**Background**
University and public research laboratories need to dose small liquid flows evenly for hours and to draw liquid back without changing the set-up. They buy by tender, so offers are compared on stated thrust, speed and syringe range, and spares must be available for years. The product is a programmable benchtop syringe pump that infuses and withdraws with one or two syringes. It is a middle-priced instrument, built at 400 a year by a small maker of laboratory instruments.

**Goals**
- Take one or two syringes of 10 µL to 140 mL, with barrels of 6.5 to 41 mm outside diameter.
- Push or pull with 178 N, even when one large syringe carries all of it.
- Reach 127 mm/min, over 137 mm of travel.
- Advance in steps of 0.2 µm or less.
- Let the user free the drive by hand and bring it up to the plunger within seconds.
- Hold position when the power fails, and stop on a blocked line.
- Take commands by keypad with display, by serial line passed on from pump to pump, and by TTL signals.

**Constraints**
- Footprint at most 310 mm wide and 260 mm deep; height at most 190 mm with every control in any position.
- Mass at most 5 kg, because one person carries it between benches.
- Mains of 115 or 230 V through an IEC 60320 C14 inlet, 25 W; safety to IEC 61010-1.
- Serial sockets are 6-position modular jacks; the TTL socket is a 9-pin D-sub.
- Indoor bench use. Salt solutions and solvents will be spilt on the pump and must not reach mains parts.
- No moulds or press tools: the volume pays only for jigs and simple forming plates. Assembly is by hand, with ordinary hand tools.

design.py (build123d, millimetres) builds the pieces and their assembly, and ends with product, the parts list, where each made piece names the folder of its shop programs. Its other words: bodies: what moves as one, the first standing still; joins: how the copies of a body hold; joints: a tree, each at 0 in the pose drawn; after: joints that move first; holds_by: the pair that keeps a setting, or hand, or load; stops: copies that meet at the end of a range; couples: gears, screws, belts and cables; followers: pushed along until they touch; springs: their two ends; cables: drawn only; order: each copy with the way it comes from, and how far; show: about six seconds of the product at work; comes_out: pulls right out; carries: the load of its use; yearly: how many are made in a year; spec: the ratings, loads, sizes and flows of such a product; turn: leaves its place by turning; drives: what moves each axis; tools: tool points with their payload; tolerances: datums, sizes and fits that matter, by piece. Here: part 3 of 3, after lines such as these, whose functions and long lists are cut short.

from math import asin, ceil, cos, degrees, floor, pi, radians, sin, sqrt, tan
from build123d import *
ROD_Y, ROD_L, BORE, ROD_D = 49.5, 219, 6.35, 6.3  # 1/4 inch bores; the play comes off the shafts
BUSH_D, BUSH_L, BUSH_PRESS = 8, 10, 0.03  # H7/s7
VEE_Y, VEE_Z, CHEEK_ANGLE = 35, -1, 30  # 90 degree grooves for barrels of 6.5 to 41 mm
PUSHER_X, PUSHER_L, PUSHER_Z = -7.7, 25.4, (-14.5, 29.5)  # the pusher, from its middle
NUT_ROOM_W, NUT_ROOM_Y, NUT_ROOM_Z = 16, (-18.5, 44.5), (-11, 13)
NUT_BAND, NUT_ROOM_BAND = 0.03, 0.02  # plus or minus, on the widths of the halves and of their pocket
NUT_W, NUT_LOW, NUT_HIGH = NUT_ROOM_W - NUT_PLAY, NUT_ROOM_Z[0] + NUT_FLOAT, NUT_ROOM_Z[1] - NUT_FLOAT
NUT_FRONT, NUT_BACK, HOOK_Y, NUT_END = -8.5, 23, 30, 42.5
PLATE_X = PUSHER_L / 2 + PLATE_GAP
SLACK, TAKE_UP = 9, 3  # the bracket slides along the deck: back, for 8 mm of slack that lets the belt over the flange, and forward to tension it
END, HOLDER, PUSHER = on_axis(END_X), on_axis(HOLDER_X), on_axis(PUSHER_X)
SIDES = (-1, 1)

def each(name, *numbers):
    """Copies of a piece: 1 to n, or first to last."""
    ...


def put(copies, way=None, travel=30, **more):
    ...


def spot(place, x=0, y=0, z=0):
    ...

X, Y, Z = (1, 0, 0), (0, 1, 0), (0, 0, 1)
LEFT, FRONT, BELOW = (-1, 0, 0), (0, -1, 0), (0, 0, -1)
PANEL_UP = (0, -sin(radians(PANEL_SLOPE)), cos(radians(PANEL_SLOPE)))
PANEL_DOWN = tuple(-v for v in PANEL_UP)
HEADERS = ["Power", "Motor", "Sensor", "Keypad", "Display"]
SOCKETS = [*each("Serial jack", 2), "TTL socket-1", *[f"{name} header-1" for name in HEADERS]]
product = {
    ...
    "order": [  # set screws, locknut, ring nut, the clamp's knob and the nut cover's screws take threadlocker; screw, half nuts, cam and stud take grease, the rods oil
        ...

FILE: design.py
        {"group": "mechanism", "steps": [
            put("Syringe holder-1"),
            put("Bush-6", BELOW), put("Bush-7", Z, 40),
            put("Friction pad-1", FRONT), put("Friction pad-2", Y),
            {"group": "pulley and belt", "steps": [put("Screw pulley-1"), put("Belt-1", in_place="wound")]},  # a closed belt, looped over the pulley
            put("@pulley and belt", BELOW, 35),
            {"group": "screw", "steps": [  # built on the bench, held by its flats; the rings are clamped face to face, and the pair's preload is ground in
                put("Lead screw-1"), *[put([f"Bearing outer ring-{k}", f"Bearing inner ring-{k}"], X) for k in (1, 2)], put("Locknut-1", X)]},
            put("@screw", LEFT, 35),  # one hand holds the pulley, the other slides the bearings home
            put("Ring nut-1", LEFT, 216),
            put("Long set screw-1", BELOW),
            put(each("Guide rod", 2), LEFT),
            put(each("Rod set screw", 2), BELOW),
            put("Flange bracket-1", LEFT, 246),
            put("Thumbscrew-1", FRONT), put("Thumbscrew-2", Y),
            {"group": "pusher", "steps": [
                put("Pusher block-1"),
                put(each("Bush", 2), X), put(each("Bush", 3, 4), LEFT),
                {"group": "cam", "steps": [put("Cam shaft-1"), put("Stop pin-1", LEFT, 15)]},
                put("@cam", BELOW, 60),
                {"group": "split nut", "steps": [put("Half nut-1"), put("Nut spring-1", Y, 40), put("Front half nut-1", Z)]},  # hooked over the spring in a vise
                put("@split nut", BELOW),
                put("Nut cover-1", BELOW), put(each("Cover screw", 3), BELOW),
                put("Release knob-1", Z), put("Long set screw-2", Y),
                put("Detent ball-1", Y), put("Detent spring-1", Y), put("Detent screw-1", Y),
                put("Plate spring-1", X),
                {"group": "plate and stud", "steps": [put("Plunger plate-1"), put("Plate stud-1", LEFT, 15), put(each("Plate pin", 2), LEFT, 15)]},
                put("@plate and stud", X, 45),
                put("Plate knob-1", LEFT)]},
            put("@pusher", LEFT, 156),  # with its nut open
            {"group": "end block", "steps": [put("End block-1"), put("Bush-5", X)]},
            put("@end block", LEFT),
            put(each("Rod set screw", 3, 4), BELOW),
            {"group": "clamp", "steps": [put("Clamp post-1"), put("Clamp bar-1", Z), put("Clamp knob-1", Z)]},
            put("@clamp", Z, 120),
            put("Clamp spring-1", BELOW, 80), put("Spring seat-1", BELOW), put("Post clip-1", LEFT, 15)]},
        put("@mechanism", Z, 90),
        put(each("Block washer", 6), BELOW, 90), put(each("Block screw", 6), BELOW, 90),
        {"group": "motor", "steps": [
            put("Motor bracket-1"),
            {"group": "motor and disc", "steps": [
                put(["Motor stator-1", "Motor rotor-1"]), put("Disc hub-1", LEFT), put("Short set screw-2", BELOW), put("Stall disc-1", LEFT)]},
            put("@motor and disc", LEFT, 90), put(each("Motor screw", 4), X),
            put("Motor pulley-1", X), put("Short set screw-1", BELOW),
            put("Optical fork-1", BELOW), put(each("Fork screw", 2), BELOW)]},
        # Its pulley enters the belt at the slack end of the slots; the bracket is then pushed forward with 17 N, and its two screws tightened from below
        put("@motor", path=[[0, SLACK, 0], [-20, 0, 0], [0, 0, -90]]),
        put(each("Bracket washer", 2), BELOW, 90), put(each("Bracket screw", 2), BELOW, 90),
        put(each("Cable clip", 2), path=[[0, 5, 0], [0, 0, -70]]), put(each("Cable clip", 3, 5), BELOW),
        put("Display-1", PANEL_DOWN, 12), put(each("Display screw", 4), PANEL_DOWN, 10),
        put("Switch foil-1", PANEL_UP), put("Display window-1", PANEL_UP), put("Keypad overlay-1", PANEL_UP),
        *[put(copy, BELOW) for copy in ("Earth lug-4", "Earth washer-3", "Earth nut-3")],
        {"group": "chassis", "steps": [
            put("Chassis-1"),
            put(each("Clinch nut", 4), Z), put(each("Clinch nut", 5, 8), FRONT),
            put([*each("Board standoff", 6), "Earth stud-1"], BELOW),
            *[put(copy, Z) for copy in ("Earth lug-1", "Earth washer-1", "Earth nut-1", "Earth lug-2", "Earth lug-3", "Earth washer-2", "Earth nut-2")],
            {"group": "board", "steps": [put("Main board-1"), put(SOCKETS, Z)]},
            put("@board", path=[[0, -8, 0], [0, 0, 70]]),
            put(each("Board screw", 6), Z), put(each("Jack screw", 2), Y),
            put("Power supply-1", Z), put(each("Supply screw", 2), BELOW),
            put(["Mains inlet-1", "Power switch-1"], Y), put(each("Inlet screw", 2), Y),
            put(each("Tab receptacle", 5), FRONT, 10), put("Cable tie-1", in_place="tied"),
            put([f"{name} plug-1" for name in HEADERS], Z),  # on their leads, with the shell on its back behind the chassis
            put(each("Foot", 4), BELOW), put(each("Foot screw", 4), BELOW)]},
        put("@chassis", BELOW, 90),
        put(each("Case screw", 4), BELOW), put(each("Lip screw", 2), Y),
    ],
    "show": [
        {"move": {"feed": -85}, "seconds": 1.3},
        {"move": {"clamp.slide": 32, "release": 180}, "seconds": 0.6},
        {"move": {"clamp.turn": 90}, "seconds": 0.4},
        {"move": {"clamp.turn": 0}, "seconds": 0.4},
        {"move": {"clamp.slide": 0, "release": 0}, "seconds": 0.6},
        {"move": {"feed": 40}, "seconds": 2.4, "steady": True},
        {"move": {"feed": 0}, "seconds": 0.8, "steady": True},
    ],
    "tolerances": {  # the half nuts slide freely between their pocket's walls
        **{name: {"general": "ISO 2768-mK", "datums": [[NUT_W / 2, y, 0], [0, 0, NUT_LOW + 2], [0, y, NUT_LOW]],
                  "features": [{"at": [-NUT_W / 2, y, 0], "place": NUT_BAND}]} for name, y in (("Half nut", NUT_BACK / 2), ("Front half nut", NUT_FRONT + 2))},
        "Pusher block": {"general": "ISO 2768-mK", "datums": [[NUT_ROOM_W / 2, NUT_BACK / 2, 0], *[[0, side * ROD_Y, BUSH_D / 2] for side in SIDES]],
                         "features": [{"at": [-NUT_ROOM_W / 2, NUT_BACK / 2, 0], "place": NUT_ROOM_BAND}]},
    },
    "spec": {
        "size": [292, 230, 146], "grams": 4300, "volts": 230, "watts": 25,
        "work": [{"drive": "feed", "by": "motor", "out": "feed", "travel": 137, "newtons": 178, "rated": 270}],
        "loads": [{"on": "Pusher block-1", "newtons": 178, "way": LEFT, "at": spot(PUSHER, PUSHER_L / 2, 0, 15)},
                  {"on": "Plunger plate-1", "newtons": 178, "way": X, "at": spot(PUSHER, PLATE_X, VEE_Y, VEE_Z - 2)},
                  {"on": "Syringe holder-1", "newtons": 178, "way": X, "at": spot(HOLDER, 0, 0, 15)}],
        "mates": [["Motor bracket-1", "NEMA 17"]],
    },
}
